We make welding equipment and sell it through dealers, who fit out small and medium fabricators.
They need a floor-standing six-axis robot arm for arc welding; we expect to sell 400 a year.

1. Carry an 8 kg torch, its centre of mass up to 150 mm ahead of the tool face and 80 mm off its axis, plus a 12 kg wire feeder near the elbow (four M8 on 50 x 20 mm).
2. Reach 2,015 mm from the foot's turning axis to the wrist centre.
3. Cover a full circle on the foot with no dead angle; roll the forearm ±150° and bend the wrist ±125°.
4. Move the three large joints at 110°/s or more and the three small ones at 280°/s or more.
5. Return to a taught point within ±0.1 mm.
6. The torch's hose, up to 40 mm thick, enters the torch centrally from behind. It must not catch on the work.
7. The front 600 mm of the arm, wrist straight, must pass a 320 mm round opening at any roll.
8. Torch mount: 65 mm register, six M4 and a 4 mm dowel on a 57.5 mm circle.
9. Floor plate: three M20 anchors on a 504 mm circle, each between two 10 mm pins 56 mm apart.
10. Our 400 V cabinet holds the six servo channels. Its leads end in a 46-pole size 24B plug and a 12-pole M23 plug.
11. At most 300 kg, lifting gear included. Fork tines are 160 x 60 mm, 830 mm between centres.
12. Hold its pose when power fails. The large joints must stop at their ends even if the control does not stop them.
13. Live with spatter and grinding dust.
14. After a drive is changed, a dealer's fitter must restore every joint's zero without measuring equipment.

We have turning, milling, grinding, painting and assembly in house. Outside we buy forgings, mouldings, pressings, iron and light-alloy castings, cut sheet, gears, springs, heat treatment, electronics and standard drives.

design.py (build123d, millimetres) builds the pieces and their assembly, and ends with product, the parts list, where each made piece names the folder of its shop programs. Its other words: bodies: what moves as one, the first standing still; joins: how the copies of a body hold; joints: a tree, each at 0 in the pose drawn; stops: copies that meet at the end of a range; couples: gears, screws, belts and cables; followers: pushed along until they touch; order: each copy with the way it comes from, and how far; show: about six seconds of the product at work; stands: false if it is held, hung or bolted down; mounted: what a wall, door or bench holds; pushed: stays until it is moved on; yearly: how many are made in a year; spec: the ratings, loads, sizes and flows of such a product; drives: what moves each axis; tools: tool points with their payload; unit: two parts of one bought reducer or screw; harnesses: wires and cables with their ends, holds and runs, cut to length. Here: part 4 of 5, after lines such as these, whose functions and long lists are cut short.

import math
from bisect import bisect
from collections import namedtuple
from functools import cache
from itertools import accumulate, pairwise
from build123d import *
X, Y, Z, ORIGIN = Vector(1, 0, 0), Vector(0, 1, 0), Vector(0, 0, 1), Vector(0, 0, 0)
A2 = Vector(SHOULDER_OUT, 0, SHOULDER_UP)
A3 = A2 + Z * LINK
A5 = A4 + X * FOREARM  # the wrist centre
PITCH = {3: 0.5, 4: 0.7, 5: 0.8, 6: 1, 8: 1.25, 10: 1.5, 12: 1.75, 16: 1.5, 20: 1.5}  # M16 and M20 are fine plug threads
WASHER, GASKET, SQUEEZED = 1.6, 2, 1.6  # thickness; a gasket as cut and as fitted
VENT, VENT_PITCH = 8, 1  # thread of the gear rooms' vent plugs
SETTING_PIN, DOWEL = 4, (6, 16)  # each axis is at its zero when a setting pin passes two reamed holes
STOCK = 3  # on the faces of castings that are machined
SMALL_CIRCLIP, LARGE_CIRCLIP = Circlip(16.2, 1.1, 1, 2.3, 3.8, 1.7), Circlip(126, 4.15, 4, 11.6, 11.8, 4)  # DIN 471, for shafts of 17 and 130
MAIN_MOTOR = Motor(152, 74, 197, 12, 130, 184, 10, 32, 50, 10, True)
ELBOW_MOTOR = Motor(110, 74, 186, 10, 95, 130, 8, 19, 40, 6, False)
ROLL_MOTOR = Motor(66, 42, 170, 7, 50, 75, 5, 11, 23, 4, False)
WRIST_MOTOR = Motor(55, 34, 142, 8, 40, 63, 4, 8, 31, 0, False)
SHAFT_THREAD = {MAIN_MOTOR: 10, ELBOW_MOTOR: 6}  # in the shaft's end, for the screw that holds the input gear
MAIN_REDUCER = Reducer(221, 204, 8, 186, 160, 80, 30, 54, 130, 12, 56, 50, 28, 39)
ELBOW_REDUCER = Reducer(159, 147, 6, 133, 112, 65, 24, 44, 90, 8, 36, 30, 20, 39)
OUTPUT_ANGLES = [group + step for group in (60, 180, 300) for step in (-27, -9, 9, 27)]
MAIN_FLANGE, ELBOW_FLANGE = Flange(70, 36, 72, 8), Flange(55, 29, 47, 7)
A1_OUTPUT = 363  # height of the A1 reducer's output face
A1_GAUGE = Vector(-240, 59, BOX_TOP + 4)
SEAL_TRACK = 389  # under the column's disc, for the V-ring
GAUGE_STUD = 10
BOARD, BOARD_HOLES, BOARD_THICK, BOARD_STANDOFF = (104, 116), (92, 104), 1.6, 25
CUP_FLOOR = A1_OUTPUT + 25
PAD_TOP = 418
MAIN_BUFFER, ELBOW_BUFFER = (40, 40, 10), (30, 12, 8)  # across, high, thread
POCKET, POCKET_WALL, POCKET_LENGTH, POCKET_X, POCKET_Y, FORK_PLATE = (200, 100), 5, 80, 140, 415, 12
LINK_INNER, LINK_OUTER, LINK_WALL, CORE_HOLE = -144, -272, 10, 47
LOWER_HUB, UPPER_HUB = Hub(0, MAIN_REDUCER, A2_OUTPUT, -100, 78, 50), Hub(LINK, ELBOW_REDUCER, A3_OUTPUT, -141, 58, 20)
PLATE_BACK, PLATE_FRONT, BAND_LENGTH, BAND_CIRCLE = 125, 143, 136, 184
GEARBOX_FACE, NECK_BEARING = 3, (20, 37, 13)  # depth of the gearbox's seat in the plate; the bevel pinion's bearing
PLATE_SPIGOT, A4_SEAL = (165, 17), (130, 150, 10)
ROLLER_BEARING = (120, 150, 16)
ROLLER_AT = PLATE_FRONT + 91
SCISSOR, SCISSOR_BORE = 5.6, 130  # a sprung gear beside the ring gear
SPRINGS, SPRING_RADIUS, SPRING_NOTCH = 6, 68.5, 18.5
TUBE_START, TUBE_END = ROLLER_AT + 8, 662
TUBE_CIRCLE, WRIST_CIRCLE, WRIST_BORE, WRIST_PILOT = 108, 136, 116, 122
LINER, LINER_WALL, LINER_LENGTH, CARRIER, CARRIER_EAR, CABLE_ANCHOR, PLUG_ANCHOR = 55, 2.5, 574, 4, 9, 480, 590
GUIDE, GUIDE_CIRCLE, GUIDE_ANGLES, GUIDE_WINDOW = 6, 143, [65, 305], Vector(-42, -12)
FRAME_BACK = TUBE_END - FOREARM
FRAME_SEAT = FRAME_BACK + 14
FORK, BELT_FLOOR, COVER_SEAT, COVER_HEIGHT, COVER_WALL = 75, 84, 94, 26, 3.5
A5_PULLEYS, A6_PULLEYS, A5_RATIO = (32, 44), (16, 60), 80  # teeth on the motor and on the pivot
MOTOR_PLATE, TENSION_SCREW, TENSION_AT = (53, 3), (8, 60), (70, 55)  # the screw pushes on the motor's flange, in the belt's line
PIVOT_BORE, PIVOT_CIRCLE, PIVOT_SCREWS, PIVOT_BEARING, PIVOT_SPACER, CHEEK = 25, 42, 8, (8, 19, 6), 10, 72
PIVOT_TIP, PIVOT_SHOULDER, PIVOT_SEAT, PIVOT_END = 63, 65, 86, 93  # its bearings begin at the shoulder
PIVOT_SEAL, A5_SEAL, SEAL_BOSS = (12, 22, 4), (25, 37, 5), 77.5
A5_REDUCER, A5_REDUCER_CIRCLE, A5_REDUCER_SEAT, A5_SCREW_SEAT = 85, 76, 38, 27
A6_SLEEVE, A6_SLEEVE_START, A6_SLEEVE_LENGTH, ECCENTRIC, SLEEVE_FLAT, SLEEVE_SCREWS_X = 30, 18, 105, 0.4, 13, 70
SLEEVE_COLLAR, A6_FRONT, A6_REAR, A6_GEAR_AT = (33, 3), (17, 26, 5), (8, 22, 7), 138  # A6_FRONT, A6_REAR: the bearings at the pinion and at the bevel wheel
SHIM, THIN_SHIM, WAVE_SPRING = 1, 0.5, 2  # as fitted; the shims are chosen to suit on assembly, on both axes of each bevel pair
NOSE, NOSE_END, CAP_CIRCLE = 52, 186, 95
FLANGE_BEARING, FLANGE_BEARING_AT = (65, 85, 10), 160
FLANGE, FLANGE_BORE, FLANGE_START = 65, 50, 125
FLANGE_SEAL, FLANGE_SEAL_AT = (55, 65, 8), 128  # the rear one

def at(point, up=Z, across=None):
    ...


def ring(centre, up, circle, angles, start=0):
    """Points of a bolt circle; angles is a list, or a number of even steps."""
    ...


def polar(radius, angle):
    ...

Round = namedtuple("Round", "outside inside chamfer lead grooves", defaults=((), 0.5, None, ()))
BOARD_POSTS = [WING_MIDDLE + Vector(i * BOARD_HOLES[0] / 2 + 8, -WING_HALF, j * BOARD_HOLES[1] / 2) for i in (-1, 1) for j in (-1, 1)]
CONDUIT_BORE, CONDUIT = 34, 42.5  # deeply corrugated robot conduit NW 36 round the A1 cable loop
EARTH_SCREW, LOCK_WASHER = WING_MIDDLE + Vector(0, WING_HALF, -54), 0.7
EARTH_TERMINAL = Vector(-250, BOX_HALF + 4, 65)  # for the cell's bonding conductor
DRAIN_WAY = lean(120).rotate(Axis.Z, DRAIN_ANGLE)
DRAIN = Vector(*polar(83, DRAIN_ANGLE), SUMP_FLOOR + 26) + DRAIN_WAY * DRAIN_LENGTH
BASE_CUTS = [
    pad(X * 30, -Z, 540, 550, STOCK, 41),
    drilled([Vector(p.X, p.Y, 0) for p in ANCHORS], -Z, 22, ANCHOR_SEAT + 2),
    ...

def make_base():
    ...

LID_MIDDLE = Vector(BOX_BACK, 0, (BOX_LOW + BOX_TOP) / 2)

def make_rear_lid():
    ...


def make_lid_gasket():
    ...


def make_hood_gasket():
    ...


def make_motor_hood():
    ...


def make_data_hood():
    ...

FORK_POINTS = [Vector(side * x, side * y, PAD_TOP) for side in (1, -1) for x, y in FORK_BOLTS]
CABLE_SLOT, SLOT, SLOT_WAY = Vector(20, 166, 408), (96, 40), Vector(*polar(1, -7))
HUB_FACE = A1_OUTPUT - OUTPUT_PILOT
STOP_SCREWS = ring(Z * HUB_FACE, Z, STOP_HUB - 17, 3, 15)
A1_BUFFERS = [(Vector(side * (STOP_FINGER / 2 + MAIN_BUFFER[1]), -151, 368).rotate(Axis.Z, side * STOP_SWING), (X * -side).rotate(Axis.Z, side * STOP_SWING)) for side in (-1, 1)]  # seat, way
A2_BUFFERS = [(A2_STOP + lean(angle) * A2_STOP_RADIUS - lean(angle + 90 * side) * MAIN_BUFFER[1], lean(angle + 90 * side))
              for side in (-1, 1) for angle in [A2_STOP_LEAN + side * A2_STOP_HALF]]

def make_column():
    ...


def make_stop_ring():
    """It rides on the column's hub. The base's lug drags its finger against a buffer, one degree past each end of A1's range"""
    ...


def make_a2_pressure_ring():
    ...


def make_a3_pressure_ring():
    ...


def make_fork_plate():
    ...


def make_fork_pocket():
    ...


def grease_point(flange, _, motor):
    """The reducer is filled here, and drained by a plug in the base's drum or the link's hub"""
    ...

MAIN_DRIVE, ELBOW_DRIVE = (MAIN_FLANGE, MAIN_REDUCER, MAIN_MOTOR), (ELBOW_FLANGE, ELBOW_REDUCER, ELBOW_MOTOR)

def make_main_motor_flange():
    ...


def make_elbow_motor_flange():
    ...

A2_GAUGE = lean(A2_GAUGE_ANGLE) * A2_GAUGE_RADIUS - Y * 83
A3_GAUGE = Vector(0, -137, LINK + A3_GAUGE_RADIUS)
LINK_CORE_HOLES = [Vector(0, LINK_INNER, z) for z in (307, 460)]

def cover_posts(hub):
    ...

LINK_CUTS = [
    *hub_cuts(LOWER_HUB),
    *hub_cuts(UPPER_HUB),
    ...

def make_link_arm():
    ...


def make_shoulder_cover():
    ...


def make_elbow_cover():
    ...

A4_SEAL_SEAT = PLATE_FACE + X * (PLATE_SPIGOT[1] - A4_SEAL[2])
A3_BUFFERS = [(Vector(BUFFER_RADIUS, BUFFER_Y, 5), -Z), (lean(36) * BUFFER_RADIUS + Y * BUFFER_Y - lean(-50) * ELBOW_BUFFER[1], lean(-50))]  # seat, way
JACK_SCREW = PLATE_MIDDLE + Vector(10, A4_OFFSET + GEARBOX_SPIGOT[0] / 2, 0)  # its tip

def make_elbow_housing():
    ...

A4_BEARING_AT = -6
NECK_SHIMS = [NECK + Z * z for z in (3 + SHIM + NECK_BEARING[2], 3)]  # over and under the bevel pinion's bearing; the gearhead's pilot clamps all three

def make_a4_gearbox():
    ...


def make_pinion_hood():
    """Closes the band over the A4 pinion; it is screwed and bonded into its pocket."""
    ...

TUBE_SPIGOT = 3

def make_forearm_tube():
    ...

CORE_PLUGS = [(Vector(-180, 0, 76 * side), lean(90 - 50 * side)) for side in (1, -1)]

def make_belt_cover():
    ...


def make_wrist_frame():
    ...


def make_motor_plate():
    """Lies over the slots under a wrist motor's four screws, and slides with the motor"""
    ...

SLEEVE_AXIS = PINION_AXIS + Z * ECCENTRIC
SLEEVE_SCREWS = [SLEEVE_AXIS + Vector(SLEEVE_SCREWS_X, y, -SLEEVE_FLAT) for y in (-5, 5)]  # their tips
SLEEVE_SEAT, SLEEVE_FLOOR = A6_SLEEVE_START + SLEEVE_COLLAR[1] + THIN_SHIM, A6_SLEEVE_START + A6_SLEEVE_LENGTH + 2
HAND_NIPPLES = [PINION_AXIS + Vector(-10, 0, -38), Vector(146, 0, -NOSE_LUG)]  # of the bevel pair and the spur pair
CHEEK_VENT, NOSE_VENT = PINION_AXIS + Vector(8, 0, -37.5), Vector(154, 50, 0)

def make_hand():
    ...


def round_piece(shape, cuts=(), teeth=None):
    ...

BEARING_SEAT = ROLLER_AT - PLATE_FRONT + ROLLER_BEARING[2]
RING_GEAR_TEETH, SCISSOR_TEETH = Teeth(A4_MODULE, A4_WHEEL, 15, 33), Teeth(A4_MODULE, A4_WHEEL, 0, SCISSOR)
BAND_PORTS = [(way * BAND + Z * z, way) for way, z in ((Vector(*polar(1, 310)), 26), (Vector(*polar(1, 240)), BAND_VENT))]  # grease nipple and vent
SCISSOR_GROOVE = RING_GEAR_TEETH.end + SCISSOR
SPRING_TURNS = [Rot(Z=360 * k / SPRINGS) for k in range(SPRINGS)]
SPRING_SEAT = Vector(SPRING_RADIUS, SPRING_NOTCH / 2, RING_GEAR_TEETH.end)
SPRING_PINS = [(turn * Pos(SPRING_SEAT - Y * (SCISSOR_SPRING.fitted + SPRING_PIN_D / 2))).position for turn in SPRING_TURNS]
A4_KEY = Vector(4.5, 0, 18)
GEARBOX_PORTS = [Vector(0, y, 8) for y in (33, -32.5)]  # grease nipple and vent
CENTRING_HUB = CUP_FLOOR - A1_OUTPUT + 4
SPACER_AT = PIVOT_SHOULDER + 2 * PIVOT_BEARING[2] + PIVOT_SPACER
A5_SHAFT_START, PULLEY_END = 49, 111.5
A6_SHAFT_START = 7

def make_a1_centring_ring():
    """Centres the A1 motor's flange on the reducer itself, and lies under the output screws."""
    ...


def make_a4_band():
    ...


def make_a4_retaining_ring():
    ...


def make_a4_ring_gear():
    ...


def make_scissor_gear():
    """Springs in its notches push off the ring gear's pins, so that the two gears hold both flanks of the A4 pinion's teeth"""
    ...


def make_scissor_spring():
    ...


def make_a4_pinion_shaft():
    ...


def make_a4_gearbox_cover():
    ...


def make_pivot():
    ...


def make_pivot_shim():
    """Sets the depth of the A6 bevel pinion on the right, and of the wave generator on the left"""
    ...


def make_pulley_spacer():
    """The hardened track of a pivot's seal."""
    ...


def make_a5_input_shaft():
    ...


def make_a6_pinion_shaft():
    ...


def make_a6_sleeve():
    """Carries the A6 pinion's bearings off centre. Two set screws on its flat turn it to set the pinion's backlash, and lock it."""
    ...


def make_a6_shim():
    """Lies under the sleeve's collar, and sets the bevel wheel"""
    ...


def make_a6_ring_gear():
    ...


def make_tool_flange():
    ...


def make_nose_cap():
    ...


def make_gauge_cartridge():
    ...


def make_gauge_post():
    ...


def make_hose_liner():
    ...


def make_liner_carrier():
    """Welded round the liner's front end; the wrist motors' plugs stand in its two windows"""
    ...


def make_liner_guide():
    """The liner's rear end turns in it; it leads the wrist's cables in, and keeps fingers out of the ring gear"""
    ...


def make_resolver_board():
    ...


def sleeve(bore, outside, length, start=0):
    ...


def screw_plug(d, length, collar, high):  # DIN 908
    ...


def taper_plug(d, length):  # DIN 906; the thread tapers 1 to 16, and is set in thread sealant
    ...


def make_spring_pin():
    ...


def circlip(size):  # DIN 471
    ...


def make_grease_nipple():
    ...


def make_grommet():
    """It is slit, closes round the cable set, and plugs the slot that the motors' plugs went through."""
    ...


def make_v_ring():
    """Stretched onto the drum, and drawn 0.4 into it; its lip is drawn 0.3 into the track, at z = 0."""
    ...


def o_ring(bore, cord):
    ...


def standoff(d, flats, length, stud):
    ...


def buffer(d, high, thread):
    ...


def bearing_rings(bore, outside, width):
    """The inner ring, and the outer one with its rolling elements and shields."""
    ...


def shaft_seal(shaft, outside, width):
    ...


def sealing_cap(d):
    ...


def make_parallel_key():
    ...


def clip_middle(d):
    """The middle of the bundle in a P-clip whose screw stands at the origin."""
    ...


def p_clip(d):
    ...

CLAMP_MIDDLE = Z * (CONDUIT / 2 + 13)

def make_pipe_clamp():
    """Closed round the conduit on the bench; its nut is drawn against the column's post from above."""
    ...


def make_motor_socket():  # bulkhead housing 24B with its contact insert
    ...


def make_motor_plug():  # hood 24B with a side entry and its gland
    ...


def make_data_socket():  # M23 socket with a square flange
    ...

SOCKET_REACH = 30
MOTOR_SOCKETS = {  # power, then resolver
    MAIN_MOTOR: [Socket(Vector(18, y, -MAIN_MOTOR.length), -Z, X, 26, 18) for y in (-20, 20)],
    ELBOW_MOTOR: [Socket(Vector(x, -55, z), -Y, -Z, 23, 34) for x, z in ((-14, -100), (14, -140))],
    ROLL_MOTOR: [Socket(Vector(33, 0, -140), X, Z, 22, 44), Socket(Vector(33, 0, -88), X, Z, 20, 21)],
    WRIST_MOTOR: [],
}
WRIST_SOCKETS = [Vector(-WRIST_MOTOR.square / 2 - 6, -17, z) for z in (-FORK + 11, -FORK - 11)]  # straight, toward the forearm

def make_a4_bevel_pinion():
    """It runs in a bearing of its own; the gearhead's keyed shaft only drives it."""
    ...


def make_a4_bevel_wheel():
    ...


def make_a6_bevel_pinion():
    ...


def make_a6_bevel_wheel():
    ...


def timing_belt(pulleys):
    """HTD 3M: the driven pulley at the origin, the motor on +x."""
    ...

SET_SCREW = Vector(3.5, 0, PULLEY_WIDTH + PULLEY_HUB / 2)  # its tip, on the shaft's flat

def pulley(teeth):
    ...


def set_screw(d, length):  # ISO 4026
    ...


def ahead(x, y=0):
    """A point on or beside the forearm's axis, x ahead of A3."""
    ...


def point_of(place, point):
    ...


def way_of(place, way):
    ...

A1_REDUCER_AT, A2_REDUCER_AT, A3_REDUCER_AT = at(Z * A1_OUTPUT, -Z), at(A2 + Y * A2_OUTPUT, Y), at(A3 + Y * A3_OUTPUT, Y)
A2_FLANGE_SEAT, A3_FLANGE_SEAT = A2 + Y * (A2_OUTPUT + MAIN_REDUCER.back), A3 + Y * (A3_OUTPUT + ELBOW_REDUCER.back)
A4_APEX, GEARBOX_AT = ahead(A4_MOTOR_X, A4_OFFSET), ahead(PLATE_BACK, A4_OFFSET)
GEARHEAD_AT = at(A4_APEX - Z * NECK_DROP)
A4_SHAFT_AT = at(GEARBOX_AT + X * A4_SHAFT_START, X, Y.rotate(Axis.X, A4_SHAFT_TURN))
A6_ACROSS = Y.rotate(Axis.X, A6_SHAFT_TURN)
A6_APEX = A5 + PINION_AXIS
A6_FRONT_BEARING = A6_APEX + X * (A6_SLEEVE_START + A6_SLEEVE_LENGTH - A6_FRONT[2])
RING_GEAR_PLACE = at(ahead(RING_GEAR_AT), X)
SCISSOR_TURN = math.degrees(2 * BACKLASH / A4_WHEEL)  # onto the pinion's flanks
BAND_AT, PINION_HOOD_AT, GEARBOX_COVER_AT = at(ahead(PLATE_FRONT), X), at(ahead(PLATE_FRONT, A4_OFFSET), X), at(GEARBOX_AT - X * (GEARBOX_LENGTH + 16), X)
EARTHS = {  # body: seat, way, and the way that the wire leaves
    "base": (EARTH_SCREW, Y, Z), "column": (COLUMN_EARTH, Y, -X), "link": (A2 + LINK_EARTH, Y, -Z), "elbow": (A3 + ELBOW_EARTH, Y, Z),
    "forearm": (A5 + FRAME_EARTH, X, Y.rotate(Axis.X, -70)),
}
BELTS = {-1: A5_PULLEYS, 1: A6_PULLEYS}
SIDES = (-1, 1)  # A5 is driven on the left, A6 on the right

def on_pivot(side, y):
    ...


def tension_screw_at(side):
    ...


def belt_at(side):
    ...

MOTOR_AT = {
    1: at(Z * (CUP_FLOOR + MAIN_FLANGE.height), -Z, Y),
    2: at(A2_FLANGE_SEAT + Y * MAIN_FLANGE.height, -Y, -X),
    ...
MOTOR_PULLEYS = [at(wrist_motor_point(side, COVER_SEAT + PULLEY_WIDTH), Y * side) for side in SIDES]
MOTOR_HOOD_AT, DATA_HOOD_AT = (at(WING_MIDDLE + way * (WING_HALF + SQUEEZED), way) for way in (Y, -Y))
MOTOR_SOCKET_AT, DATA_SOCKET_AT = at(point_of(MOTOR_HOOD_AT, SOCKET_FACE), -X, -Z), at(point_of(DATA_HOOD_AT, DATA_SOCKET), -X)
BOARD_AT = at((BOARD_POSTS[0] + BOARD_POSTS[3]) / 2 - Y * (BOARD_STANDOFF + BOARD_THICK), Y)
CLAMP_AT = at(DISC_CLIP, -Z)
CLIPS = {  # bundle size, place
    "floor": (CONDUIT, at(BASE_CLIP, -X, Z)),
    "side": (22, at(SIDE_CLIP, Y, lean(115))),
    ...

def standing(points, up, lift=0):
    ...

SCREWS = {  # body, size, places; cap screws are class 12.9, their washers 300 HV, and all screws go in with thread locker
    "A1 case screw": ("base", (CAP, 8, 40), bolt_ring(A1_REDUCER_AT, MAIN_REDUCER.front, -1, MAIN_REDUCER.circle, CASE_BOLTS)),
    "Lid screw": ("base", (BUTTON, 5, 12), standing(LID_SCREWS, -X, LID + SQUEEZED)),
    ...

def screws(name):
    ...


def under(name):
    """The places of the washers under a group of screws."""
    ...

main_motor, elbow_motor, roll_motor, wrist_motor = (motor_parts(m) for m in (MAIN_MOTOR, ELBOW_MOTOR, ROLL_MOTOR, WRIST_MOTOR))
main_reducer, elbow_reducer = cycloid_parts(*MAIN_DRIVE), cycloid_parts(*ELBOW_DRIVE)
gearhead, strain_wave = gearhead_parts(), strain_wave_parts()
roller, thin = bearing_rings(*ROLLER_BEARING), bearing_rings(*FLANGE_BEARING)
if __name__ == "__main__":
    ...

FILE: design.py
    b6205, b6002, b3904, b6805, b6803, b608, b698 = (bearing_rings(*size) for size in ((25, 52, 15), (15, 32, 9), NECK_BEARING, (25, 37, 7), A6_FRONT, A6_REAR, PIVOT_BEARING))
    main_flange, fork_plate, fork_pocket, belt_cover, pivot = make_main_motor_flange(), make_fork_plate(), make_fork_pocket(), make_belt_cover(), make_pivot()
    plug, gauge, hood_gasket, vent_plug = screw_plug(16, 12, 21, 3), make_gauge_cartridge(), make_hood_gasket(), taper_plug(VENT, 8)
    motor_plate, pivot_shim, pulley_spacer, scissor_spring = make_motor_plate(), make_pivot_shim(), make_pulley_spacer(), make_scissor_spring()
    board_post, scissor_pin = standoff(3, 5.5, BOARD_STANDOFF, 6), make_spring_pin()
    main_reducers, main_motors, wrist_motors = (A1_REDUCER_AT, A2_REDUCER_AT), (MOTOR_AT[1], MOTOR_AT[2]), (MOTOR_AT[5], MOTOR_AT[6])
    flanges, nipple = (Pos(Z * CUP_FLOOR), at(A2_FLANGE_SEAT, Y), at(A3_FLANGE_SEAT, Y)), make_grease_nipple()
    nipples = [*[place * Pos(grease_point(*drive)) for place, drive in zip(flanges, (MAIN_DRIVE, MAIN_DRIVE, ELBOW_DRIVE))],
               BAND_AT * at(*BAND_PORTS[0]), GEARBOX_COVER_AT * at(GEARBOX_PORTS[0], -Z), *[at(A5 + p, -Z) for p in HAND_NIPPLES]]
    vents = [BAND_AT * at(*BAND_PORTS[1]), GEARBOX_COVER_AT * at(GEARBOX_PORTS[1], -Z), at(A5 + CHEEK_VENT, -Z)]
    pivot_bearings = [on_pivot(side, PIVOT_SHOULDER + y) for side in SIDES for y in (0, PIVOT_BEARING[2] + PIVOT_SPACER)]
    flange_bearings = [at(A5 + X * (FLANGE_BEARING_AT + x), X) for x in (0, FLANGE_BEARING[2])]

    assembly = Compound(children=[
        Location() * make_base(),  # Base-1
        at(LID_MIDDLE, -X) * make_lid_gasket(),  # Lid gasket-1
        at(LID_MIDDLE - X * SQUEEZED, -X) * make_rear_lid(),  # Rear lid-1
        *[place * Pos(Z * -SQUEEZED) * hood_gasket for place in (MOTOR_HOOD_AT, DATA_HOOD_AT)],  # Hood gasket
        MOTOR_HOOD_AT * make_motor_hood(),  # Motor hood-1
        DATA_HOOD_AT * make_data_hood(),  # Data hood-1
        MOTOR_SOCKET_AT * make_motor_socket(),  # Motor socket-1
        MOTOR_SOCKET_AT * make_motor_plug(),  # Motor plug-1
        DATA_SOCKET_AT * make_data_socket(),  # Data socket-1
        *[at(p, -Y) * board_post for p in BOARD_POSTS],  # Board standoff
        BOARD_AT * make_resolver_board(),  # Resolver board-1
        *[at(point, way) * sleeve(6.4, 11, LOCK_WASHER) for point, way, _ in EARTHS.values()],  # Earth lock washer
        at(EARTH_TERMINAL, Y) * sleeve(8.4, 16, WASHER),  # Earth terminal washer-1
        Pos(Z * SEAL_TRACK) * make_v_ring(),  # V-ring-1
        at(A1_GAUGE - Z * GAUGE_STUD) * make_gauge_post(),  # Gauge post-1
        at(DRAIN, DRAIN_WAY) * taper_plug(20, 10),  # Drain plug-1
        *[place * main_reducer[0] for place in main_reducers],  # Main reducer case
        *[place * main_reducer[1] for place in main_reducers],  # Main reducer output
        *[place * Pos(Z * 4) * main_reducer[2] for place in main_motors],  # Main reducer input gear
        *[place * Pos(Z * z) * main_reducer[3] for place in main_reducers for z in (10, MAIN_REDUCER.back + 2)],  # Main reducer bearing
        *[place * Pos(Z * z) * main_reducer[4] for place in main_reducers for z in (MAIN_REDUCER.front, (MAIN_REDUCER.front + MAIN_REDUCER.back) / 2)],  # Main reducer disc
        *[place * Rot(Z=a) * main_reducer[5] for place in main_reducers for a in (0, 120, 240)],  # Main reducer crank
        Location() * make_column(),  # Column-1
        at(CABLE_SLOT, Z, SLOT_WAY) * make_grommet(),  # Grommet-1
        Pos(Z * HUB_FACE) * make_stop_ring(),  # Stop ring-1
        *[at(p, -Z) * sleeve(8.4, 24, 2) for p in STOP_SCREWS],  # Stop ring washer
        *[at(point, way) * buffer(*MAIN_BUFFER) for point, way in A1_BUFFERS],  # A1 buffer
        A1_REDUCER_AT * at(Z * (A1_OUTPUT + CENTRING_HUB - CUP_FLOOR), -Z) * make_a1_centring_ring(),  # A1 centring ring-1
        *[place * sleeve(8.4, 16, WASHER) for place in under("A1 flange screw") + under("A2 case screw")],  # Main flange washer
        *[place * main_flange for place in flanges[:2]],  # Main motor flange
        *[place * nipple for place in nipples],  # Grease nipple
        *[place * vent_plug for place in vents],  # Vent plug
        *[place * Pos(Z * 6) * shaft_seal(MAIN_REDUCER.hub, MAIN_FLANGE.seal, MAIN_FLANGE.seal_width) for place in main_motors],  # Main input seal
        *[place * main_motor[0] for place in main_motors],  # Main motor housing
        *[place * main_motor[1] for place in main_motors],  # Main motor rotor
        *[place * main_motor[2] for place in main_motors],  # Main motor stator
        *[place * main_motor[3] for place in main_motors],  # Main motor brake
        *[place * main_motor[4] for place in main_motors],  # Main motor resolver
        *[Rot(Z=a) * Pos(Z * PAD_TOP) * fork_plate for a in (0, 180)],  # Fork plate
        *[at(Vector(x - POCKET_LENGTH / 2, y, PAD_TOP - POCKET[1] / 2), X) * fork_pocket for y in (-POCKET_Y, POCKET_Y) for x in (POCKET_X, -POCKET_X)],  # Fork pocket
        *[place * sleeve(13, 24, 2.5) for place in standing(FORK_POINTS, Z, FORK_PLATE)],  # Fork washer
        *[at(point, way) * buffer(*MAIN_BUFFER) for point, way in A2_BUFFERS],  # A2 buffer
        Pos(A2) * make_link_arm(),  # Link arm-1
        at(A2 + Y * LOWER_HUB.seat, -Y) * make_a2_pressure_ring(),  # A2 pressure ring-1
        at(A3 + Y * UPPER_HUB.seat, -Y) * make_a3_pressure_ring(),  # A3 pressure ring-1
        *[at(A2 + p, -Y) * sealing_cap(CORE_HOLE) for p in LINK_CORE_HOLES],  # Core cap
        *[at(A2 + Vector(0, hub.seat, hub.z), -Y) * plug for hub in (LOWER_HUB, UPPER_HUB)],  # Screw plug
        *[at(A2 + p, -Y) * standoff(5, 8, LOWER_HUB.standoff, 8) for p in cover_posts(LOWER_HUB)],  # Shoulder standoff
        *[at(A2 + p, -Y) * standoff(5, 8, UPPER_HUB.standoff, 8) for p in cover_posts(UPPER_HUB)],  # Elbow standoff
        at(A2 + Y * (LOWER_HUB.seat - LOWER_HUB.standoff), -Y) * make_shoulder_cover(),  # Shoulder cover-1
        at(A3 + Y * (UPPER_HUB.seat - UPPER_HUB.standoff), -Y) * make_elbow_cover(),  # Elbow cover-1
        *[at(A2 + p - Y * GAUGE_STUD, Y) * gauge for p in (A2_GAUGE, A3_GAUGE)],  # Gauge cartridge
        A3_REDUCER_AT * elbow_reducer[0],  # Elbow reducer case-1
        A3_REDUCER_AT * elbow_reducer[1],  # Elbow reducer output-1
        MOTOR_AT[3] * Pos(Z * 4) * elbow_reducer[2],  # Elbow reducer input gear-1
        *[A3_REDUCER_AT * Pos(Z * z) * elbow_reducer[3] for z in (10, ELBOW_REDUCER.back + 2)],  # Elbow reducer bearing
        *[A3_REDUCER_AT * Pos(Z * z) * elbow_reducer[4] for z in (ELBOW_REDUCER.front, (ELBOW_REDUCER.front + ELBOW_REDUCER.back) / 2)],  # Elbow reducer disc
        *[A3_REDUCER_AT * Rot(Z=a) * elbow_reducer[5] for a in (0, 120, 240)],  # Elbow reducer crank
        Pos(A3) * make_elbow_housing(),  # Elbow housing-1
        at(A3_FLANGE_SEAT, Y) * make_elbow_motor_flange(),  # Elbow motor flange-1
        *[place * sleeve(6.4, 12, WASHER) for place in under("A3 case screw")],  # Elbow flange washer
        MOTOR_AT[3] * Pos(Z * 6) * shaft_seal(ELBOW_REDUCER.hub, ELBOW_FLANGE.seal, ELBOW_FLANGE.seal_width),  # Elbow input seal-1
        MOTOR_AT[3] * elbow_motor[0],  # Elbow motor housing-1
        MOTOR_AT[3] * elbow_motor[1],  # Elbow motor rotor-1
        MOTOR_AT[3] * elbow_motor[2],  # Elbow motor stator-1
        MOTOR_AT[3] * elbow_motor[3],  # Elbow motor brake-1
        MOTOR_AT[3] * elbow_motor[4],  # Elbow motor resolver-1
        *[at(A3 + point, way) * buffer(*ELBOW_BUFFER) for point, way in A3_BUFFERS],  # A3 buffer
        at(ahead(PLATE_BACK - STOCK - GUIDE), X) * make_liner_guide(),  # Liner guide-1
        BAND_AT * make_a4_band(),  # A4 band-1
        PINION_HOOD_AT * make_pinion_hood(),  # Pinion hood-1
        *[at(p - X * (DOWEL[1] / 2), X) * round_piece(Round([DOWEL], chamfer=0.6)) for p in (ahead(PLATE_FRONT) + Z * (BAND_CIRCLE / 2), ahead(TUBE_END) + Z * (WRIST_CIRCLE / 2))],  # Dowel
        at(ahead(ROLLER_AT), X) * roller[0],  # A4 bearing inner ring-1
        at(ahead(ROLLER_AT), X) * roller[1],  # A4 bearing outer ring-1
        at(ahead(PLATE_FRONT + BEARING_SEAT), X) * make_a4_retaining_ring(),  # A4 retaining ring-1
        *[place * shaft_seal(*A4_SEAL) for place in (at(ahead(PLATE_FRONT + BEARING_SEAT + 17), -X), at(A3 + A4_SEAL_SEAT, X))],  # A4 seal
        at(ahead(PLATE_FRONT + BEARING_SEAT), X) * round_piece(Round([(A4_SEAL[0], 30)], [(ROLLER_BEARING[0], 30)], 1)),  # Seal sleeve-1
        RING_GEAR_PLACE * make_a4_ring_gear(),  # A4 ring gear-1
        *[RING_GEAR_PLACE * turn * Pos(SPRING_PINS[0] + Z * (SCISSOR - 0.2)) * scissor_pin for turn in SPRING_TURNS],  # Scissor pin
        RING_GEAR_PLACE * Pos(Z * RING_GEAR_TEETH.end) * Rot(Z=SCISSOR_TURN) * make_scissor_gear(),  # Scissor gear-1
        *[RING_GEAR_PLACE * turn * at(SPRING_SEAT + Z * (SCISSOR / 2), -Y) * scissor_spring for turn in SPRING_TURNS],  # Scissor spring
        RING_GEAR_PLACE * Pos(Z * (SCISSOR_GROOVE + 0.1)) * circlip(LARGE_CIRCLIP),  # Scissor circlip-1
        Pos(GEARBOX_AT) * make_a4_gearbox(),  # A4 gearbox-1
        at(GEARBOX_AT + X * (GEARBOX_FACE + 0.75), X) * o_ring(63, 2),  # Gearbox O-ring-1
        at(A3 + JACK_SCREW + Y * 20, Y) * set_screw(6, 20),  # Jack screw-1
        GEARBOX_COVER_AT * make_a4_gearbox_cover(),  # A4 gearbox cover-1
        A4_SHAFT_AT * Pos(Z * -SHIM) * sleeve(22, 31.9, SHIM),  # A4 shim-1
        at(GEARBOX_AT + X * (A4_BEARING_AT + 15), X) * sleeve(46, 51.6, WAVE_SPRING),  # A4 wave spring-1
        A4_SHAFT_AT * make_a4_pinion_shaft(),  # A4 pinion shaft-1
        A4_SHAFT_AT * at(A4_KEY, X) * make_parallel_key(),  # A4 key-1
        A4_SHAFT_AT * Pos(Z * 29) * sleeve(25.1, 32, 25),  # A4 spacer-1
        A4_SHAFT_AT * b6002[0],  # A4 rear bearing inner ring-1
        A4_SHAFT_AT * b6002[1],  # A4 rear bearing outer ring-1
        at(GEARBOX_AT + X * A4_BEARING_AT, X) * b6205[0],  # A4 front bearing inner ring-1
        at(GEARBOX_AT + X * A4_BEARING_AT, X) * b6205[1],  # A4 front bearing outer ring-1
        at(A4_APEX, -X, way_of(A4_SHAFT_AT, X)) * make_a4_bevel_wheel(),  # A4 bevel wheel-1
        at(A4_APEX, -Z) * make_a4_bevel_pinion(),  # A4 bevel pinion-1
        at(GEARBOX_AT + NECK_SHIMS[0], -Z) * b3904[0],  # A4 neck bearing inner ring-1
        at(GEARBOX_AT + NECK_SHIMS[0], -Z) * b3904[1],  # A4 neck bearing outer ring-1
        *[at(GEARBOX_AT + p) * sleeve(30, 36.9, SHIM) for p in NECK_SHIMS],  # A4 neck shim
        GEARHEAD_AT * gearhead[0],  # Gearhead case-1
        GEARHEAD_AT * gearhead[1],  # Gearhead output-1
        GEARHEAD_AT * gearhead[2],  # Gearhead sun-1
        MOTOR_AT[4] * roll_motor[0],  # Roll motor housing-1
        MOTOR_AT[4] * roll_motor[1],  # Roll motor rotor-1
        MOTOR_AT[4] * roll_motor[2],  # Roll motor stator-1
        MOTOR_AT[4] * roll_motor[3],  # Roll motor brake-1
        MOTOR_AT[4] * roll_motor[4],  # Roll motor resolver-1
        at(ahead(TUBE_START), X) * make_forearm_tube(),  # Forearm tube-1
        at(A5 + X * (FRAME_SEAT + 6), -X) * make_hose_liner(),  # Hose liner-1
        at(A5 + X * (FRAME_BACK + TUBE_SPIGOT), X) * make_liner_carrier(),  # Liner carrier-1
        Pos(A5) * make_wrist_frame(),  # Wrist frame-1
        *[place * wrist_motor[0] for place in wrist_motors],  # Wrist motor housing
        *[place * wrist_motor[1] for place in wrist_motors],  # Wrist motor rotor
        *[place * wrist_motor[2] for place in wrist_motors],  # Wrist motor stator
        *[place * wrist_motor[3] for place in wrist_motors],  # Wrist motor brake
        *[place * wrist_motor[4] for place in wrist_motors],  # Wrist motor resolver
        *[place * Pos(Z * (BELT_FLOOR - FORK)) * motor_plate for place in wrist_motors],  # Motor plate
        *[tension_screw_at(side) * set_screw(*TENSION_SCREW) for side in SIDES],  # Tension screw
        MOTOR_PULLEYS[0] * pulley(A5_PULLEYS[0]),  # A5 motor pulley-1
        MOTOR_PULLEYS[1] * pulley(A6_PULLEYS[0]),  # A6 motor pulley-1
        on_pivot(-1, COVER_SEAT) * pulley(A5_PULLEYS[1]),  # A5 pulley-1
        on_pivot(1, COVER_SEAT) * pulley(A6_PULLEYS[1]),  # A6 pulley-1
        *[place * at(SET_SCREW + X * 4, X) * set_screw(4, 4) for place in MOTOR_PULLEYS + [on_pivot(side, COVER_SEAT) for side in SIDES]],  # Set screw
        belt_at(-1) * timing_belt(BELTS[-1]),  # A5 belt-1
        belt_at(1) * timing_belt(BELTS[1]),  # A6 belt-1
        *[on_pivot(side, COVER_SEAT) * belt_cover for side in SIDES],  # Belt cover
        *[on_pivot(side, PIVOT_TIP) * pivot for side in SIDES],  # Pivot
        *[on_pivot(side, PIVOT_SEAT) * pivot_shim for side in SIDES],  # Pivot shim
        *[on_pivot(side, PIVOT_END) * Rot(X=180) * shaft_seal(*PIVOT_SEAL) for side in SIDES],  # Pivot seal
        *[place * b698[0] for place in pivot_bearings],  # Pivot bearing inner ring
        *[place * b698[1] for place in pivot_bearings],  # Pivot bearing outer ring
        *[on_pivot(side, PIVOT_SHOULDER + PIVOT_BEARING[2]) * sleeve(8.1, 10.5, PIVOT_SPACER) for side in SIDES],  # Pivot spacer
        *[on_pivot(side, SPACER_AT) * pulley_spacer for side in SIDES],  # Pulley spacer
        *[at(A5 + point, way) * plug for point, way in CORE_PLUGS],  # Screw plug
        on_pivot(-1, A5_SHAFT_START) * make_a5_input_shaft(),  # A5 input shaft-1
        on_pivot(-1, A5_REDUCER_SEAT) * strain_wave[0],  # A5 reducer case-1
        on_pivot(-1, A5_REDUCER_SEAT) * strain_wave[1],  # A5 reducer flexspline-1
        on_pivot(-1, A5_REDUCER_SEAT) * strain_wave[2],  # A5 reducer wave generator-1
        Pos(A5) * make_hand(),  # Hand-1
        on_pivot(1, PIVOT_SHOULDER) * b6805[0],  # A5 bearing inner ring-1
        on_pivot(1, PIVOT_SHOULDER) * b6805[1],  # A5 bearing outer ring-1
        at(A5 - Y * SEAL_BOSS, Y) * shaft_seal(*A5_SEAL),  # A5 seal-1
        at(A6_APEX, -Y) * make_a6_bevel_pinion(),  # A6 bevel pinion-1
        at(A6_APEX, X, A6_ACROSS) * make_a6_bevel_wheel(),  # A6 bevel wheel-1
        at(A6_APEX + X * A6_SHAFT_START, X, A6_ACROSS) * make_a6_pinion_shaft(),  # A6 pinion shaft-1
        at(A6_APEX + X * A6_SLEEVE_START, X) * b608[0],  # A6 rear bearing inner ring-1
        at(A6_APEX + X * A6_SLEEVE_START, X) * b608[1],  # A6 rear bearing outer ring-1
        at(A6_FRONT_BEARING, X) * b6803[0],  # A6 front bearing inner ring-1
        at(A6_FRONT_BEARING, X) * b6803[1],  # A6 front bearing outer ring-1
        at(A6_FRONT_BEARING, -X) * sleeve(22, 25.6, WAVE_SPRING),  # A6 wave spring-1
        at(A6_FRONT_BEARING + X * A6_FRONT[2], X) * circlip(SMALL_CIRCLIP),  # A6 circlip-1
        at(A5 + SLEEVE_AXIS + X * A6_SLEEVE_START, X, -Z) * make_a6_sleeve(),  # A6 sleeve-1
        at(A5 + SLEEVE_AXIS + X * SLEEVE_SEAT, -X) * make_a6_shim(),  # A6 shim-1
        *[at(A5 + p - Z * 16, -Z) * set_screw(4, 16) for p in SLEEVE_SCREWS],  # Sleeve screw
        at(A6_APEX - X * 28, X) * sealing_cap(35),  # Sealing cap-1
        at(A5 + NOSE_VENT, Y) * sleeve(8.2, 12, 1),  # Sealing ring-1
        at(A5 + NOSE_VENT + Y, Y) * screw_plug(VENT, 8, 12, 3),  # Nose vent plug-1
        at(A5 + X * FLANGE_START, X) * make_tool_flange(),  # Tool flange-1
        at(A5 + X * A6_GEAR_AT, X) * make_a6_ring_gear(),  # A6 ring gear-1
        *[place * thin[0] for place in flange_bearings],  # Flange bearing inner ring
        *[place * thin[1] for place in flange_bearings],  # Flange bearing outer ring
        at(A5 + X * FLANGE_SEAL_AT, X) * shaft_seal(*FLANGE_SEAL),  # Flange rear seal-1
        at(A5 + X * (NOSE_END + 7), -X) * shaft_seal(FLANGE, 80, 8),  # Flange front seal-1
        at(A5 + X * (NOSE_END - 6), X) * make_nose_cap(),  # Nose cap-1
        CLIPS["floor"][1] * p_clip(CONDUIT),  # Large clip-1
        CLAMP_AT * make_pipe_clamp(),  # Disc clamp-1
        *[place * p_clip(d) for d, place in CLIPS.values() if d == 22],  # Arm clip
        CLIPS["cowl"][1] * p_clip(16),  # Wrist clip-1
        *screws("A1 case screw"),  # A1 case screw
        *screws("Lid screw"),  # Lid screw
        *screws("Motor hood screw"),  # Motor hood screw
        *screws("Data hood screw"),  # Data hood screw
        *screws("Motor socket screw"),  # Motor socket screw
        *screws("Data socket screw"),  # Data socket screw
        *screws("Board screw"),  # Board screw
        *screws("Base earth screw"),  # Base earth screw
        *screws("Earth terminal screw"),  # Earth terminal screw
        *screws("Floor clip screw"),  # Floor clip screw
        *screws("A1 output screw"),  # A1 output screw
        *screws("A1 flange screw"),  # A1 flange screw
        *screws("A1 motor screw"),  # A1 motor screw
        *screws("A2 case screw"),  # A2 case screw
        *screws("A2 motor screw"),  # A2 motor screw
        *screws("Fork screw"),  # Fork screw
        *screws("Disc clamp screw"),  # Disc clamp screw
        *screws("Stop ring screw"),  # Stop ring screw
        *screws("Column earth screw"),  # Column earth screw
        *screws("Column clip screw"),  # Column clip screw
        *screws("A2 output screw"),  # A2 output screw
        *screws("A3 output screw"),  # A3 output screw
        *screws("Hub cover screw"),  # Hub cover screw
        *screws("Link earth screw"),  # Link earth screw
        *screws("Link clip screw"),  # Link clip screw
        *screws("A3 case screw"),  # A3 case screw
        *screws("A3 motor screw"),  # A3 motor screw
        *screws("Band screw"),  # Band screw
        *screws("Bearing ring screw"),  # Bearing ring screw
        *screws("Gearbox screw"),  # Gearbox screw
        *screws("Pinion hood screw"),  # Pinion hood screw
        *screws("Elbow earth screw"),  # Elbow earth screw
        *screws("Gearhead screw"),  # Gearhead screw
        *screws("A4 motor screw"),  # A4 motor screw
        *screws("Elbow clip screw"),  # Elbow clip screw
        *screws("Guide screw"),  # Guide screw
        *screws("Ring gear screw"),  # Ring gear screw
        *screws("Wrist screw"),  # Wrist screw
        *screws("Forearm earth screw"),  # Forearm earth screw
        *screws("A5 motor screw"),  # A5 motor screw
        *screws("A6 motor screw"),  # A6 motor screw
        *screws("Left pivot screw"),  # Left pivot screw
        *screws("Right pivot screw"),  # Right pivot screw
        *screws("Left cover screw"),  # Left cover screw
        *screws("Right cover screw"),  # Right cover screw
        *screws("A5 case screw"),  # A5 case screw
        *screws("A5 draw screw"),  # A5 draw screw
        *screws("A1 gear screw"),  # A1 gear screw
        *screws("A2 gear screw"),  # A2 gear screw
        *screws("A3 gear screw"),  # A3 gear screw
        *screws("Nose cap screw"),  # Nose cap screw
    ])


# ---------------------------------------------------------------- The product

ORANGE, GREY = "#d98200 paint", "#5c5c5e paint"
PAINTED = {"Fork screw": GREY, "Lid screw": GREY, "Hub cover screw": ORANGE, "Nose cap screw": ORANGE, "Gearbox screw": ORANGE}
CAST, BAR, SHEET, GEAR_STEEL = "aluminium A356", "aluminium 6061-T6", "aluminium 5052-H32", "alloy steel 42CrMo4"


def thread(male, d, start, end, **more):
    return {"male": male, "d": d, "pitch": PITCH[d], "from": tuple(start), "to": tuple(end), **more}


def made(name, material, finish, cuts=(), stud=0):
    threads = [thread(False, c.d, p, p - c.up * c.depth) for c in cuts if c.kind == "tap" for p in c.points] + [thread(True, 8, ORIGIN, Z * stud)] * bool(stud)
    return {name: {"folder": name.lower().replace(" ", "_"), "material": material, "finish": finish, **({"threads": threads} if threads else {})}}


def bought(name, grams, material="steel", finish="bright steel", **more):
    return {"bought": name, "material": material, "finish": finish, "grams": grams, **more}


def shaft_thread(motor):
    return [thread(False, SHAFT_THREAD[motor], Z * motor.stub, Z * (motor.stub - 2 * SHAFT_THREAD[motor]))]


def motor_pieces(prefix, name, grams, **threads):
    shares = (("housing", 0.25, "aluminium", GREY), ("rotor", 0.2, "steel", "bright steel"), ("stator", 0.4, "copper", "copper"), ("brake", 0.13, "steel", "blackened steel"), ("resolver", 0.02, "steel", "brass"))
    return {f"{prefix} {part}": bought(name, round(grams * share), material, finish, **({"threads": threads[part]} if part in threads else {})) for part, share, material, finish in shares}


def reducer_pieces(prefix, name, grams, reducer):
    shares = (("case", 0.3), ("output", 0.35), ("input gear", 0.05), ("bearing", 0.04), ("disc", 0.075), ("crank", 0.025))
    pieces = {f"{prefix} {part}": bought(name, round(grams * share), "alloy steel", ORANGE if part == "case" else "bright steel") for part, share in shares}
    pieces[f"{prefix} output"]["threads"] = [thread(False, reducer.out_bolt, p, p + Z * (1.5 * reducer.out_bolt + 2)) for p in ring(ORIGIN, Z, reducer.out_circle, OUTPUT_ANGLES)]
    return pieces


def bearing_pieces(prefix, name, grams=0):
    return {f"{prefix} {part} ring": bought(name, round(grams * share), "bearing steel") if grams else {"bought": name} for part, share in (("inner", 0.35), ("outer", 0.65))}


def seal_piece(size, grams):
    return bought(f"rotary shaft seal {size}, type A, FKM", grams, "rubber FKM", "black rubber")


def copies(name, *numbers):
    """Copies of a piece by their numbers, or all of a group of screws."""
    return [f"{name}-{k}" for k in numbers or range(1, len(SCREWS[name][2]) + 1)]


def one(*names):
    return [f"{name}-1" for name in names]


def stator(prefix, k=1):
    return [f"{prefix} {part}-{k}" for part in ("housing", "stator", "brake", "resolver")]


def whole_motor(prefix, k=1):
    return stator(prefix, k) + [f"{prefix} rotor-{k}"]

def case(prefix, k=1):
    return [f"{prefix} case-{k}", *copies(f"{prefix} bearing", 2 * k - 1, 2 * k)]


def output(prefix, k=1):
    return [f"{prefix} output-{k}", *copies(f"{prefix} disc", 2 * k - 1, 2 * k), *copies(f"{prefix} crank", 3 * k - 2, 3 * k - 1, 3 * k)]


def whole_reducer(prefix, k=1):
    return case(prefix, k) + output(prefix, k)


def rings(prefix, k=1):
    return [f"{prefix} inner ring-{k}", f"{prefix} outer ring-{k}"]


def screws_on(link):
    return [copy for name, (on, _, _) in SCREWS.items() if on == link for copy in copies(name)]


def hinge(name, on, moves, point, axis, limits=None):
    return {"name": name, "type": "hinge", "on": on, "moves": moves, "at": tuple(point), "axis": tuple(axis), **({"range": limits} if limits else {})}


def put(what, way=None, travel=60):
    return {"put": [what] if isinstance(what, str) else what, **({"from": tuple(way), "travel": travel} if way else {})}


def drive_in(name, travel=0):
    _, size, places = SCREWS[name]
    return put(copies(name), way_of(places[0], Z), travel or size[2] + 2)


def reach_in(name, numbers, *moves):
    """Pieces that are brought in from the side."""
    return {"put": copies(name, *numbers), "path": [tuple(move) for move in moves]}


def earth_steps(link):
    return put(f"Earth lock washer-{list(EARTHS).index(link) + 1}", EARTHS[link][1], 10), drive_in(f"{link.capitalize()} earth screw")


def group(name, *steps):
    return {"group": name, "steps": list(steps)}


def motor_steps(axis, size, k):
    """A motor gets its input gear on the bench, and goes in with it."""
    shaft = way_of(MOTOR_AT[axis], Z)
    return group(f"A{axis} motor", put(whole_motor(f"{size} motor", k)), put(f"{size} reducer input gear-{k}", shaft, 50), drive_in(f"A{axis} gear screw"))


def pivot_steps(k, shaft, inward):
    return group(f"pivot {k}", put(f"Pivot-{k}"), put(rings("Pivot bearing", 2 * k), inward, 30), put(f"Pivot spacer-{k}", inward, 30),
                 put(rings("Pivot bearing", 2 * k - 1), inward, 20), put(shaft, inward, 60), put(f"Pivot seal-{k}", -inward, 30), put(f"Pivot shim-{k}", inward, 45))


def wrist_drive_steps(k, axis, out, hand, *more):
    return [
        put(f"@pivot {k}", out, 50), drive_in(f"{hand} pivot screw"), *more, put(f"Pulley spacer-{k}", out, 35), put(f"{axis} pulley-1", out, 30), put(f"Set screw-{k + 2}", X, 8),
        {"put": whole_motor("Wrist motor", k), "path": [tuple(out * -34), (2, 0, 0), (0, 0, -80 * out.Y)]}, put(f"Motor plate-{k}", out, 30), drive_in(f"{axis} motor screw"),
        put(f"{axis} motor pulley-1", out, 30), put(f"Set screw-{k}", X, 8), {"put": [f"{axis} belt-1"], "in_place": "wound"},  # the endless belt goes on with the motor's pulley
        put(f"Tension screw-{k}", X, 120),  # it pushes the motor back until the belt is tight; the motor's screws are then drawn up
        put(f"Belt cover-{k}", out, 40), drive_in(f"{hand} cover screw"),
    ]


# The servo drives, their fuses, the brake outputs and the stop circuit are in the controller's cabinet, which is left out.
# Motor socket: six drive outputs of 3 x 400 V (A1 and A2 6.5 A, A3 3 A, A4 1.6 A, A5 and A6 1 A; three times that at peak),
#   six brake outputs of 24 V (0.3 to 0.8 A), and earth on its leading PE contact; its frame clamps the screens.
#   One power cable goes to each motor and its brake, with an earth core that goes on to its drive on a contact of its own.
# Data socket: 24 V 0.3 A and RS-422 for the resolver board, which makes 9 V 0.5 A for the excitation, 5 V 0.5 A and 3.3 V.
#   One resolver cable goes from its inputs J1 to J6 to each motor's resolver and thermal protector, a PTC in the winding.
#   J1 to J6 have 9 to 14 poles, so that no plug fits another axis; pin 9 takes the screen to the base through the board's posts.
# One bonding conductor goes from the PE contact to the base, and one to column, link arm, elbow and forearm in turn.
DATA_NETS = ["+24V", "GND", "TX_P", "TX_N", "RX_P", "RX_N"]
Feed = namedtuple("Feed", "motor section d amps brake power_plug resolver_plug")
FEEDS = {
    1: Feed(MAIN_MOTOR, 1.5, 10, 6.5, 0.8, "M23 6", "M23 12"), 2: Feed(MAIN_MOTOR, 1.5, 10, 6.5, 0.8, "M23 6", "M23 12"),
    3: Feed(ELBOW_MOTOR, 0.75, 8.1, 3, 0.6, "M17 7", "M17 9"), 4: Feed(ROLL_MOTOR, 0.34, 6.5, 1.6, 0.4, "M12 power 6", "M12 12"),
    5: Feed(WRIST_MOTOR, 0.34, 6.5, 1, 0.3, "M12 power 6", "M12 12"), 6: Feed(WRIST_MOTOR, 0.34, 6.5, 1, 0.3, "M12 power 6", "M12 12"),
}


def resolver_nets(axis):
    bridge = "AB"[axis > 3]
    return [f"EXC{bridge}_P", f"EXC{bridge}_N", f"SIN{axis}_P", f"SIN{axis}_N", f"COS{axis}_P", f"COS{axis}_N", f"PTC{axis}", "GND", "SCREEN"]


def motor_ends(axis):
    feed, place = FEEDS[axis], MOTOR_AT[axis]
    housing = ("Main motor housing-1", "Main motor housing-2", "Elbow motor housing-1", "Roll motor housing-1", "Wrist motor housing-1", "Wrist motor housing-2")[axis - 1]
    mouths = [(s.foot + s.out * s.stand + s.way * SOCKET_REACH, s.way) for s in MOTOR_SOCKETS[feed.motor]] or [(p, -X) for p in WRIST_SOCKETS]
    late = {"after": "Elbow clip screw-1"} if axis in (3, 4) else {}  # the elbow's branches stay loose until the liner is in
    return {f"{letter}{axis}": {"on": housing, "by": plug, "at": tuple(point_of(place, p)), "out": tuple(way_of(place, way)), "keyed": "its branch reaches no other socket of its kind", **late}
            for letter, plug, (p, way) in zip("MR", (feed.power_plug, feed.resolver_plug), mouths)}


def motor_cables(axis):
    feed = FEEDS[axis]
    power = [(f"U{axis}", "brown", feed.amps), (f"V{axis}", "black", feed.amps), ("PE", "green-yellow", 0), (f"BRAKE{axis}", "red", feed.brake), (f"RETURN{axis}", "blue", feed.brake), (f"W{axis}", "grey", feed.amps)]
    signal = zip(resolver_nets(axis), ("white", "brown", "green", "yellow", "grey", "pink", "blue", "red", "black"))
    return [
        {"kind": f"6x{feed.section} screened robot cable, 600 V", "d": feed.d, "from": "X30", "to": f"M{axis}",
         "cores": [[net, str(6 * axis + k - 6), str(k), colour, amps] for k, (net, colour, amps) in enumerate(power, 1)]},
        {"kind": "9x0.14 screened robot cable, four twisted pairs and the screen's drain wire", "d": 5.4, "from": f"J{axis}", "to": f"R{axis}",
         "cores": [[net, str(k), str(k), colour, 0.03] for k, (net, colour) in enumerate(signal, 1)]},
    ]


def clipped(name, copy):
    d, place = CLIPS[name]
    return {name: {"by": copy, "at": tuple(point_of(place, clip_middle(d))), "along": tuple(way_of(place, Y))}}


def breakout(point, along):
    return {"at": point, "along": along}


def sleeved(*via):
    """A run in a closed sleeve of silicone-coated glass cloth, against weld spatter."""
    return {"via": list(via), "cover": "grey sleeve"}


def in_drum(angle, z):
    return (*polar(160, angle), z)


MAIN_HARNESS = {
    "name": "Cable set",
    "after": "A4 motor screw-1",
    "ends": {
        "X30": {"on": "Motor plug-1", "drawn": "Motor socket-1", "by": "heavy-duty 46", "at": tuple(point_of(MOTOR_SOCKET_AT, Z * -8)), "out": (1, 0, 0)},
        **{f"{link} earth": {"on": f"{link.capitalize()} earth screw-1", "by": "ring M6", "at": tuple(point), "out": tuple(out), "row": tuple(way)} for link, (point, way, out) in EARTHS.items()},
        **{f"J{axis}": {"board": "Resolver board-1", "ref": f"J{axis}"} for axis in FEEDS},
        **{name: end for axis in FEEDS for name, end in motor_ends(axis).items()},
    },
    "holds": {
        **clipped("floor", "Large clip-1"), **clipped("side", "Arm clip-1"), **clipped("head", "Arm clip-2"),
        **clipped("link low", "Arm clip-3"), **clipped("link high", "Arm clip-4"), **clipped("console", "Arm clip-5"), **clipped("cowl", "Wrist clip-1"),
        "disc": {"by": "Disc clamp-1", "at": tuple(point_of(CLAMP_AT, CLAMP_MIDDLE)), "along": (0, 1, 0)},
        "grommet": {"by": "Grommet-1", "at": tuple(CABLE_SLOT + Z * 7), "along": (0, 0, 1)},
        "board": breakout((-242, -70, 200), (0, 1, 0)),
        "box": breakout((-222, 36, 84), (0.45, -0.85, -0.25)),
        "column": breakout((36, 164, 472), (0.5, 0, 0.87)),
        "elbow": breakout((146, 16, 1440), (0.5, 0, 0.87)),
        "A4 motor": breakout((300, 170, 1425), (0.7, 0.7, 0)),
        "liner": {"tie": "Hose liner-1", "at": tuple(ahead(CABLE_ANCHOR, -36)), "along": (1, 0, 0)},
        **{f"A{axis} tie": {"tie": "Hose liner-1", "at": tuple(ahead(PLUG_ANCHOR) + Z * side * 34), "along": (1, 0, 0)} for axis, side in zip((5, 6), SIDES)},
    },
    "runs": [
        ["X30", 125, "base earth"],
        ["column", 150, (66, 172, 500), (66, 150, 462), "column earth"],
        ["link low", 90, "link earth"],
        ["elbow", 115, "elbow earth"],
        ["liner", 250, tuple(ahead(TUBE_END, -36) + Z * 24), "forearm earth"],
        sleeved("X30", 290, (-214, 170, 186), (-240, 104, 126), "box"),
        *[[f"J{axis}", 125, "board"] for axis in FEEDS],
        sleeved("board", 315, (-252, 50, 205), (-258, 96, 150), "box"),
        sleeved("box", 113, "floor"),
        {"via": ["floor", 1110, in_drum(225, 56), in_drum(260, 48), in_drum(300, 48), in_drum(340, 92), in_drum(355, 180), in_drum(340, 264), in_drum(300, 298), in_drum(260, 300), in_drum(215, 302), "disc"],
         "cover": f"conduit {CONDUIT_BORE}"},
        sleeved("disc", 335, in_drum(145, 304), in_drum(110, 320), in_drum(88, 368), "grommet", 60, "column"),
        sleeved("column", 305, (30, 186, 560), (-20, 170, 660), "M1"),
        sleeved("column", 290, (44, 176, 560), (20, 165, 660), "R1"),
        sleeved("column", 320, (70, 205, 560), (105, 255, 645), "M2"),
        sleeved("column", 320, (66, 205, 570), (105, 255, 680), "R2"),
        sleeved("column", 72, "side", 320, (96, 128, 620), (82, 98, 702), (98, 45, 735), "head"),
        sleeved("head", 620, (190, 60, 870), (150, 90, 960), (110, 0, 940), (170, -100, 860), "link low", 98, "link high"),
        sleeved("link high", 670, (215, -100, 1120), (100, 20, 1130), (40, 70, 1220), "console"),
        sleeved("console", 74, "elbow", 125, "cowl"),
        sleeved("elbow", 410, (185, 80, 1460), (195, 190, 1380), (225, 235, 1290), "M3"),
        sleeved("elbow", 460, (190, 80, 1470), (205, 220, 1390), (250, 270, 1290), "R3"),
        sleeved("elbow", 240, (210, 70, 1470), "A4 motor"),
        sleeved("A4 motor", 280, (400, 190, 1420), (447, 125, 1400), "M4"),
        sleeved("A4 motor", 235, (390, 180, 1440), (424, 125, 1430), "R4"),
        sleeved("cowl", 534, *(tuple(point_of(at(ahead(x), X), GUIDE_WINDOW)) for x in (100, 135)), tuple(ahead(200, -38)), tuple(ahead(380, -38)), "liner"),
        *[["liner", 125, f"A{axis} tie"] for axis in (5, 6)],
        *[[f"A{axis} tie", long, f"{letter}{axis}"] for axis in (5, 6) for letter, long in (("M", 77), ("R", 92))],
    ],
    "wires": [["PE", "X30.PE", "base earth.1", "4 mm2 flex green-yellow"],
              *[["PE", a, b, "2.5 mm2 flex green-yellow"] for a, b in pairwise(["X30.PE", *(f"{link} earth.1" for link in EARTHS if link != "base")])]],
    "cables": [cable for axis in FEEDS for cable in motor_cables(axis)],
}
DATA_HARNESS = {
    "name": "Data lead",
    "after": "Data socket screw-1",
    "ends": {
        "X31": {"on": "Data socket-1", "by": "solder", "at": tuple(point_of(DATA_SOCKET_AT, Z * -10)), "out": (1, 0, 0), "row": (0, 0, 1), "pitch": 2.5},
        "J7": {"board": "Resolver board-1", "ref": "J7"},
    },
    "runs": [{"via": ["X31", 190, (-190, -208, 225), (-165, -210, 180), "J7"], "cover": "twisted"}],
    "wires": [[net, f"X31.{k}", f"J7.{k}", f"0.25 mm2 {colour}", 0.3] for k, (net, colour) in enumerate(zip(DATA_NETS, ("red", "blue", "white", "brown", "green", "yellow")), 1)],
}
SCISSOR_PINS, SCISSOR_SPRINGS = (copies(name, *range(1, SPRINGS + 1)) for name in ("Scissor pin", "Scissor spring"))
CONNECTOR_NAME = "heavy-duty connector 24B: bulkhead housing and cable hood with 46-pole inserts, 500 V 16 A"
GEARHEAD_NAME = "planetary gearbox 60, 8 to 1, 18 N m"
STRAIN_WAVE_NAME = "strain wave reducer, flat unit 25 with crossed roller bearing and output seal, 80 to 1, 44 N m (96 at peak)"

product = {
    "name": "Six-axis hollow-wrist welding robot",
    "yearly": 400,
    "pieces": {
        **made("Base", "ductile iron", GREY, BASE_CUTS),
        **made("Rear lid", SHEET, GREY),
        **made("Lid gasket", "rubber EPDM", "black rubber"),
        **made("Hood gasket", "rubber EPDM", "black rubber"),
        **made("Motor hood", CAST, GREY),
        **made("Data hood", CAST, GREY),
        **made("Resolver board", "FR4", "green"),
        **made("Gauge post", "stainless steel 303", "stainless steel", stud=8),
        **made("Gauge cartridge", "stainless steel 303", "stainless steel", stud=8),
        **made("Column", CAST, ORANGE),
        **made("Stop ring", GEAR_STEEL, "zinc steel"),
        **made("A1 centring ring", GEAR_STEEL, "steel"),
        **made("A2 pressure ring", GEAR_STEEL, "blackened steel"),
        **made("A3 pressure ring", GEAR_STEEL, "blackened steel"),
        **made("Main motor flange", CAST, ORANGE),
        **made("Fork plate", "structural steel S355", GREY),
        **made("Fork pocket", "mild steel S235", GREY),
        **made("Link arm", CAST, ORANGE, LINK_CUTS),
        **made("Shoulder cover", SHEET, ORANGE),
        **made("Elbow cover", SHEET, ORANGE),
        **made("Elbow housing", CAST, ORANGE),
        **made("Elbow motor flange", CAST, ORANGE),
        **made("A4 band", BAR, GREY),
        **made("A4 retaining ring", BAR, "aluminium"),
        **made("A4 ring gear", GEAR_STEEL, "steel"),
        **made("A4 gearbox", CAST, ORANGE),
        **made("A4 gearbox cover", BAR, ORANGE),
        **made("Pinion hood", BAR, ORANGE),
        **made("A4 pinion shaft", GEAR_STEEL, "steel"),
        **made("Forearm tube", CAST, ORANGE),
        **made("Hose liner", BAR, ORANGE),
        **made("Liner guide", "acetal (POM)", "#d98200 plastic"),
        **made("Liner carrier", SHEET, ORANGE),
        **made("Wrist frame", CAST, ORANGE),
        **made("Belt cover", CAST, ORANGE),
        **made("Pivot", "steel C45", "steel"),
        **made("A5 input shaft", GEAR_STEEL, "steel"),
        **made("Hand", CAST, ORANGE),
        **made("A6 pinion shaft", GEAR_STEEL, "steel"),
        **made("A6 sleeve", "steel C45", "steel"),
        **made("A6 ring gear", GEAR_STEEL, "steel"),
        **made("Tool flange", GEAR_STEEL, "grey steel"),
        **made("Nose cap", BAR, ORANGE),
        **made("Scissor gear", GEAR_STEEL, "steel"),
        **made("Scissor spring", "spring steel", "steel"),
        **made("Motor plate", "structural steel S355", "zinc steel"),
        **made("Pulley spacer", GEAR_STEEL, "steel"),
        **made("Pivot shim", "stainless spring steel 301", "stainless steel"),
        **made("A6 shim", "stainless spring steel 301", "stainless steel"),
        **motor_pieces("Main motor", "AC servo motor 400 V 2.8 kW, 9 N m, 3000 rpm (4000 at most), 6.5 A, with 24 V brake, resolver and thermal protector", 14000,
                       rotor=shaft_thread(MAIN_MOTOR)),
        **motor_pieces("Elbow motor", "AC servo motor 400 V 1.3 kW, 4.1 N m, 3000 rpm, 3 A, with 24 V brake, resolver and thermal protector", 7500,
                       rotor=shaft_thread(ELBOW_MOTOR)),
        **motor_pieces("Roll motor", "AC servo motor 400 V 0.6 kW, 1 N m, 6000 rpm, 1.6 A, with 24 V brake, resolver and thermal protector", 2600),
        **motor_pieces("Wrist motor", "AC servo motor 400 V 0.3 kW, 0.5 N m, 6000 rpm, 1 A, with 24 V brake, resolver and thermal protector", 1400,
                       housing=[thread(False, 4, p, p - Z * WRIST_MOTOR.flange) for p in ring(ORIGIN, Z, WRIST_MOTOR.circle, 4, 45)]),
        **reducer_pieces("Main reducer", "cycloidal reducer size 125, 141 to 1, 1225 N m, with main bearings and seals", 14500, MAIN_REDUCER),
